We need a two-hole compression lug for our earthing and power crews. They land 6 AWG stranded copper cable (13.3 mm², about 4.7 mm across the bare strands) on earth bars and equipment pads. The pads have two 1/4 in studs 5/8 in (15.9 mm) apart, and some sites use M6. The bar often carries on under the cable end, so nothing may hang below the bar's face. Please stay under 65 mm long and 14 mm wide, because lugs sit side by side. The usual washers are 12.7 mm across, but some crews put a 15.9 mm one on the inner stud, and that has to lie flat too. They tighten to about 8 N·m.

The crews keep their tools. Their strippers are set to 22.2 mm, and their blue index 24 dies take a 7.9 mm barrel and press a band 8 mm wide. We want two separate crimps per lug. Before crimping, the installer has to be able to see that the strands are fully home. A half-inserted cable is the failure I worry about most.

It carries 75 A all day with the cable at 90 °C, and 1.9 kA for one second in a fault. The joint has to hold a 445 N pull on the cable, and we'll test to UL 486A-486B. Some of the rooms are damp, and a joint may sit for years before anyone looks at it. Plan on 500,000 a year. How it's made and who makes it is up to you.

# The design

**1. What the joint has to do**

The bar, the cable and the crimp die fix three interfaces. Between them the lug must carry current and pull.

- Current: 75 A through a 13.3 mm² cable is 5.6 A/mm². The lug should run at a lower density than that wherever it carries the full current alone.
- Fault: heating in one second goes with the square of current density, so the same comparison covers 1.9 kA.
- Pull: 445 N along the cable, which lies above the bar. The lug therefore sees bending as well as tension.
- Use: the strands must stop at a known depth, and their ends must be visible there.

**2. Barrel above the bar**

A tongue on the barrel's centreline would take the pull without an offset. With a 2 mm tongue, though, a 7.9 mm barrel would hang 2.95 mm below the contact face and foul a bar that runs on under it. So the tongue goes at the bottom, and the barrel's underside sits 0.25 mm above the contact face. The price is a 3.2 mm offset between the cable's axis and the middle of the tongue, which decision 5 has to carry.

**3. Solid wire or flattened tube**

Flattening one end of a tube is the obvious route and wastes little metal. It needs a pin in the bore to keep the barrel open and round next to the flattened part, and the press available has no such mandrel.

I start from solid annealed wire instead, strike the outside shape cold and drill the bore. The tongue is then solid, with no seam. Just over a third of the slug leaves as chips, punchings and trim, which is clean copper for recycling.

The material is ETP copper, for its conductivity and because it crimps well when soft. Tin plating protects it in damp rooms.

**4. Barrel sized by the die and the strippers**

- Outside diameter is 7.9 mm, for the index 24 die.
- The bore is 5.5 mm, which gives 4.7 mm strands about 0.8 mm of clearance. A 45° bevel opens the mouth to 6.3 mm to gather them.
- The wall is 1.2 mm. Its section is π/4 × (7.9² − 5.5²) = 25.3 mm², 1.9 times the cable's, so it carries 3.0 A/mm² at 75 A.
- The barrel is 20.9 mm long, of which 20.1 mm is fully round. Two 8 mm crimps with a 1.6 mm gap leave 1.25 mm at each end.
- The bore runs 21.0 mm deep at full diameter and ends in a cone. The strands stop at 21.0 to 21.2 mm, so a 22.2 mm strip leaves about 1 mm bare outside the mouth.

**5. Tongue sized by washers, punch and pull**

- Two 6.9 mm holes sit 15.9 mm apart. They pass 1/4 in studs with 0.55 mm of play, and M6 with 0.9 mm.
- Width is 12 mm. That leaves 2.55 mm of copper beside each hole, more than the 2 mm thickness, so the punch does not tear the edge. The first hole is 6.4 mm from the tip, with 2.95 mm of copper in front of it.
- The flat runs 9.4 mm past the inner hole's centre. A 15.9 mm washer needs 7.95 mm, so it clears the step by 1.45 mm. With a 1/4 in bolt and all the play taken up towards the slope, about 0.8 mm remains; an M6 bolt in the same washer leaves about 0.4 mm.
- Thickness is 2 mm. If the bar stops short of the tongue's root, the pull bends the root: 445 N × 3.2 mm / 7.45 mm³ = 191 MPa, plus 19 MPa of tension, makes 210 MPa. I estimate the yield of the cold-struck copper at 300 MPa. A 1.5 mm tongue would see about 385 MPa and bend.
- At 8 N·m a bolt clamps with roughly 8 / (0.2 × 0.00635) = 6,300 N. Under a 12.7 mm washer, on about 75 mm² of flat, that is 84 MPa. Annealed copper could sink under that, but the struck tongue should not.
- The contact face is 10 mm wide between the rounded edges, about 240 mm² net of the holes.

**6. A window with no operation of its own**

A cross-drilled sight hole would need another operation and would throw its burr into the bore, where the strands have to pass. Instead, the shoulder between tongue and barrel does the job.

The die forms a dished lip, 4.3 mm above the bar in the middle, and behind it an upright arch 7.8 mm high. The bore drill comes from the mouth, and its full diameter passes the arch face by 0.1 mm. It breaks out above the lip and opens a window about 5 mm wide and 2.6 mm high. The burr lies outside, where tumbling reaches it. The cone below the opening stops the strands with their ends in view.

The shoulder takes 5.2 mm: a 1.6 mm land and a 3.6 mm slope. The slope is kept full in the middle to cover the drill's point, and even so only about 0.4 mm of copper lies over it. The section at the window is 17.3 mm², still 1.3 times the cable's.

**7. Making 500,000 a year**

| Step | What it asks of the shape |
|---|---|
| Cold heading from 7.8 mm annealed wire: a 40.7 mm slug with a 5.5 mm shank | The shank's 23.8 mm² matches the tongue's 23.1 mm², so little metal has to travel along the lug |
| Cold strike in one shaped die | The parting follows the widest line, and the lip's dish stays 0.1 mm above it so that both halves release |
| Punching the holes and trimming the tip | At least one thickness of copper round each hole |
| Drilling the bore and bevel in one stroke | Bore and bevel share an axis, and the cone is the drill's own point |
| Tumbling, cleaning and tin plating in a drum | The window lets the bath run through the bore and drain |

The wire starts only 0.1 mm under the barrel's diameter. The barrel is hardly worked and stays soft for the crimp, while the tongue is worked hard.

**8. Bought parts**

Only wire, plating materials and the printed sheets for the boxes are bought. Bolts, washers, joint compound and any sleeve or sealant belong to the installer.

**9. Order of work on site**

These steps are printed on a sheet in every box, because a lug on a dirty bar will run hot beside its holes. Until a sealant is proved, the sheet rules out damp rooms where the bar reaches under the shoulder or barrel.

1. Slide on a sealing sleeve if the room is damp and the bar stops short of the shoulder. Elsewhere the sleeve's wall would not fit in the 0.25 mm under the barrel, so a damp room there has to wait for a proved sealant, brushed on to close the window and mouth after crimping. It must stay off the barrel's underside and needs time to cure, and its life in the damp at 90 °C has to be tested.
2. Strip 22.2 mm and push the cable in until it stops and the window shows the strand ends just past the arch. Strands seen deeper in the bore are not home.
3. Turn the tongue to suit the bar, then crimp twice, starting at the tongue end.
4. Shrink the sleeve, if used, over window and mouth.
5. Brush a bare copper bar bright, or wipe a plated one clean, and coat it with joint compound. Keep the compound off the threads, or 8 N·m will overload the studs. Fit the lug over the studs, add flat and conical washers, and tighten to 8 N·m. Where the bar stops short of the tongue's root, fix the cable to a support near the lug.

**10. Check against the brief**

| Target | Verdict |
|---|---|
| Under 65 mm long, 14 mm wide | Met: 57.8 and 12 mm |
| Nothing below the bar's face | Met before crimping: barrel 0.25 mm above it. Not shown after it, as a crimp can raise flash or bow the barrel: crimped samples have to be measured, and the barrel set higher if they reach the face |
| 1/4 in or M6 studs at 15.9 mm | Met: 6.9 mm holes at 15.9 mm, with 0.55 or 0.9 mm of play |
| 15.9 mm washer flat on the inner stud | Met at nominal sizes: 0.4 mm left with an M6 bolt in a 1/4 in washer. The tolerances of washer, stud and punching have to be added up before release; if they take more, the step must move back |
| 8 N·m | Met by estimate: 84 MPa, or 89 with M6, against about 300 |
| 22.2 mm strip | Met: about 1 mm left bare |
| Index 24 die, two crimps | They fit; the crimp itself is to be tested |
| Strands visible when home | Met: their ends stop 0.1 to 0.3 mm past the arch, in the window |
| 75 A at 90 °C | To be tested |
| 1.9 kA for 1 s | To be tested |
| 445 N pull, UL 486A-486B | To be tested; the tongue stays below its estimated yield |
| Damp rooms | Missed where the bar reaches under the shoulder or barrel, as the sealant is unproved; elsewhere tin plus the installer's sleeve, to be tested |
| Years without a look | Not shown: heat cycling has to prove that the bolted joint keeps its clamping force |
| 500,000 a year | The processes suit it; the strike die needs a try-out |

Weak spots still to be settled:

- **Beside a hole** only 9.3 mm² remains, less than the cable. This relies on the bar sharing the current there, so a loose or dirty joint will run hot. The conical washers hold the clamping force, but the bar must also be cleaned and coated with joint compound before the lug goes on, which adds a step on site. The heat beside the holes has to be measured in the 75 A and 1.9 kA tests; if it is too high, the tongue must be wider or thicker.
- **The strike** moves solid copper into a shaped shoulder. The slug has 1,945 mm³ for a 1,915 mm³ form, which leaves little surplus until the try-out proves the fill. If the shoulder comes out short, the slug must be longer.
- **An unbacked root** has a margin of only about 1.4 on an estimated yield, so the cable should be supported near the lug. The yield has to be measured on struck tongues, and a result under 210 MPa calls for a thicker one.

Still open, and absent from the model that follows, which holds only the bare lug, is **the sealant**. It holds up release for damp rooms with a long bar, but not for dry ones. A grade has to be found that bridges the window, about 5 by 2.6 mm, closes the mouth round the cable and lasts in the damp at 90 °C.

design.py (build123d, millimetres) builds the pieces and their assembly, and ends with product, the parts list, where each made piece names the folder of its shop programs. Its other words: order: each copy with the way it comes from, and how far; stands: false if it is held, hung or bolted down; mounted: what a wall, door or bench holds; carries: the load of its use; yearly: how many are made in a year; spec: the ratings, loads, sizes and flows of such a product; tools: tool points with their payload.

FILE: design.py
"""Two-hole compression lug for 6 AWG cable: a tin-plated copper crimp barrel with one end pressed flat."""
from build123d import *


# The tip lies at y = 0, the contact face on z = 0.
# The press has no mandrel to hold a tube open, so the lug is struck from wire and its tongue has no seam
LENGTH = 57.8
EDGE_R = 0.4

# Barrel: the annealed wire is hardly worked here, so it stays soft for the crimp
BARREL_D = 7.9  # for the blue crimp die, index 24
BARREL_L = 20.9
BARREL_START = LENGTH - BARREL_L
LIFT = 0.25  # the barrel clears the bar
AXIS_Z = LIFT + BARREL_D / 2
BORE = 5.5  # takes a 6 AWG conductor to ASTM B8, class B or C
ENTRY_D = BORE + 0.8  # the bevel leads the strands in

# Inspection window: the bore breaks out between the barrel's arch and the dished lip, and its cone stops the strands
ARCH_Z = 7.8
ROLL_OVER = 0.8  # from the arch to the full round
BORE_DEPTH = BARREL_L + 0.1
BORE_CONE = 0.3 * BORE

# Tongue, for an earth bar or busbar with two 1/4 in or M6 studs at 5/8 in (TIA-607 pattern)
WIDTH = 12.0
THICKNESS = 2.0  # coined, which hardens it
SIDE_R = THICKNESS / 2
HOLE_D = 6.9
HOLE_PITCH = 15.9
FIRST_HOLE = 6.4
HOLES_Y = (FIRST_HOLE, FIRST_HOLE + HOLE_PITCH)
WASHER_SEAT = 9.4  # radius; clears a 1/4 in washer of 5/8 in across (ASME B18.21.1, type A narrow) and its play
DIE_LINE = HOLES_Y[1] + WASHER_SEAT

# Shoulder, as sections: y, width, underside, top at the edges, top in the middle
ROOT = (DIE_LINE, WIDTH, 0, THICKNESS, THICKNESS)
STEP = (DIE_LINE + 0.15, WIDTH, 0, 2.1, 2.1)
LAND = (DIE_LINE + 0.9, 11.7, 0.02, 2.15, 2.15)
FOOT = (DIE_LINE + 1.6, 11.3, 0.05, 2.4, 2.4)
SLOPE = (BARREL_START - 2.4, 10.3, 0.1, 3.6, 4.1)
BROW = (BARREL_START - 1.3, 9.3, 0.2, 4.6, 4.8)  # full in the middle, to cover the cone
LIP = (BARREL_START, 8.4, LIFT, 5.2, 4.3)


def across(y, z=0):
    """The cross-section plane with its origin at (0, y, z), facing the tip."""
    return Plane((0, y, z), x_dir=(1, 0, 0), z_dir=(0, -1, 0))


def outline(y, width, under, top, middle, arched=False):
    """A section of the shoulder: a flat underside, round flanks and edges, and a flat, curved or arched top."""
    crest = width / 2 - SIDE_R
    with BuildLine() as line:
        edge = JernArc((crest, top), (1, 0), SIDE_R, -90)
        flank = JernArc(edge @ 1, edge % 1, top - under - SIDE_R, -90)
        mirror(about=Plane.YZ)
        Line(flank @ 1, (-(flank @ 1).X, under))
        if arched:
            ThreePointArc((-crest, top), (0, ARCH_Z), (crest, top))
        elif middle == top:
            Line((-crest, top), (crest, top))
        else:
            Spline((-crest, top), (0, middle), (crest, top), tangents=[(1, 0), (1, 0)], tangent_scalars=[1, 1])
    return across(y) * Face(line.wire())


def rounded(section):
    """The barrel's circle behind the arch, in one arc for each edge of the section."""
    centre = Vector(0, BARREL_START, AXIS_Z)
    arcs = [Edge.make_three_point_arc(*[centre + (edge @ t - centre).normalized() * BARREL_D / 2 for t in (0, 0.5, 1)])
            for edge in section.edges()]
    return Pos(Y=ROLL_OVER) * Face(Wire(arcs))


def pressed_form():
    """The lug as it leaves the forming die, before its holes."""
    with BuildPart() as form:
        # Tongue, die line, land and slope
        extrude(outline(*ROOT), amount=DIE_LINE, dir=(0, -1, 0))
        for rows in ((ROOT, STEP), (STEP, LAND, FOOT), (FOOT, SLOPE, BROW, LIP)):
            loft([outline(*row) for row in rows])

        # Arch and barrel
        arch = outline(*LIP, arched=True)
        loft([arch, rounded(arch)])
        with BuildSketch(across(BARREL_START + ROLL_OVER, AXIS_Z)):
            Circle(BARREL_D / 2)
        extrude(amount=BARREL_L - ROLL_OVER, dir=(0, 1, 0))
        tip, *_, mouth = form.faces().sort_by(Axis.Y)
        fillet(tip.edges() + mouth.edges(), EDGE_R)
    return form.part


def make_lug():
    with BuildPart() as lug:
        add(pressed_form())

        # Bevelled bore, and the cone that opens the window
        with Locations(across(LENGTH, AXIS_Z).reverse()):
            CounterSinkHole(BORE / 2, ENTRY_D / 2, BORE_DEPTH, 90)
        with Locations(across(LENGTH - BORE_DEPTH, AXIS_Z)):
            Cone(BORE / 2, 0, BORE_CONE, align=(Align.CENTER, Align.CENTER, Align.MIN), mode=Mode.SUBTRACT)

        # Stud holes
        with Locations(*[(0, y, THICKNESS) for y in HOLES_Y]):
            Hole(HOLE_D / 2)
    return lug.part


if __name__ == "__main__":
    assembly = Compound(children=[
        Location((0, 0, 0)) * make_lug(),  # Lug-1
    ])

product = {
    "name": "Two-hole copper compression lug, 6 AWG",
    "yearly": 500000,
    "pieces": {"Lug": {"folder": "lug", "material": "copper ETP", "finish": "tin"}},
    "order": [{"put": ["Lug-1"]}],
    "stands": False,  # bolted to a bar in use
    "mounted": ["Lug-1"],
    "carries": [{"on": ["Lug-1"], "newtons": 445, "way": [0, 1, 0]}],  # UL 486A-486B pull-out test; it acts through the crimp
    "spec": {
        "size": [LENGTH, WIDTH, LIFT + BARREL_D],
        "grams": 11,
        "volts": 35000,  # above 2 kV with the cable's own stress relief
        "amps": 75,  # the cable's limit at 90 C
        "hz": 60,
        "ka": 1.9,  # for one second
        "watts_lost": 0.2,
        "mates": [["Lug-1", "lug M6"], ["Lug-1", f"holes {HOLE_PITCH}"]],  # the holes are for 1/4 in studs
        "swap": {"pull": [0, 0, 1], "grip": "Lug-1", "live": False, "tools": True},  # unbolted, with its cable: the crimp is permanent
    },
}
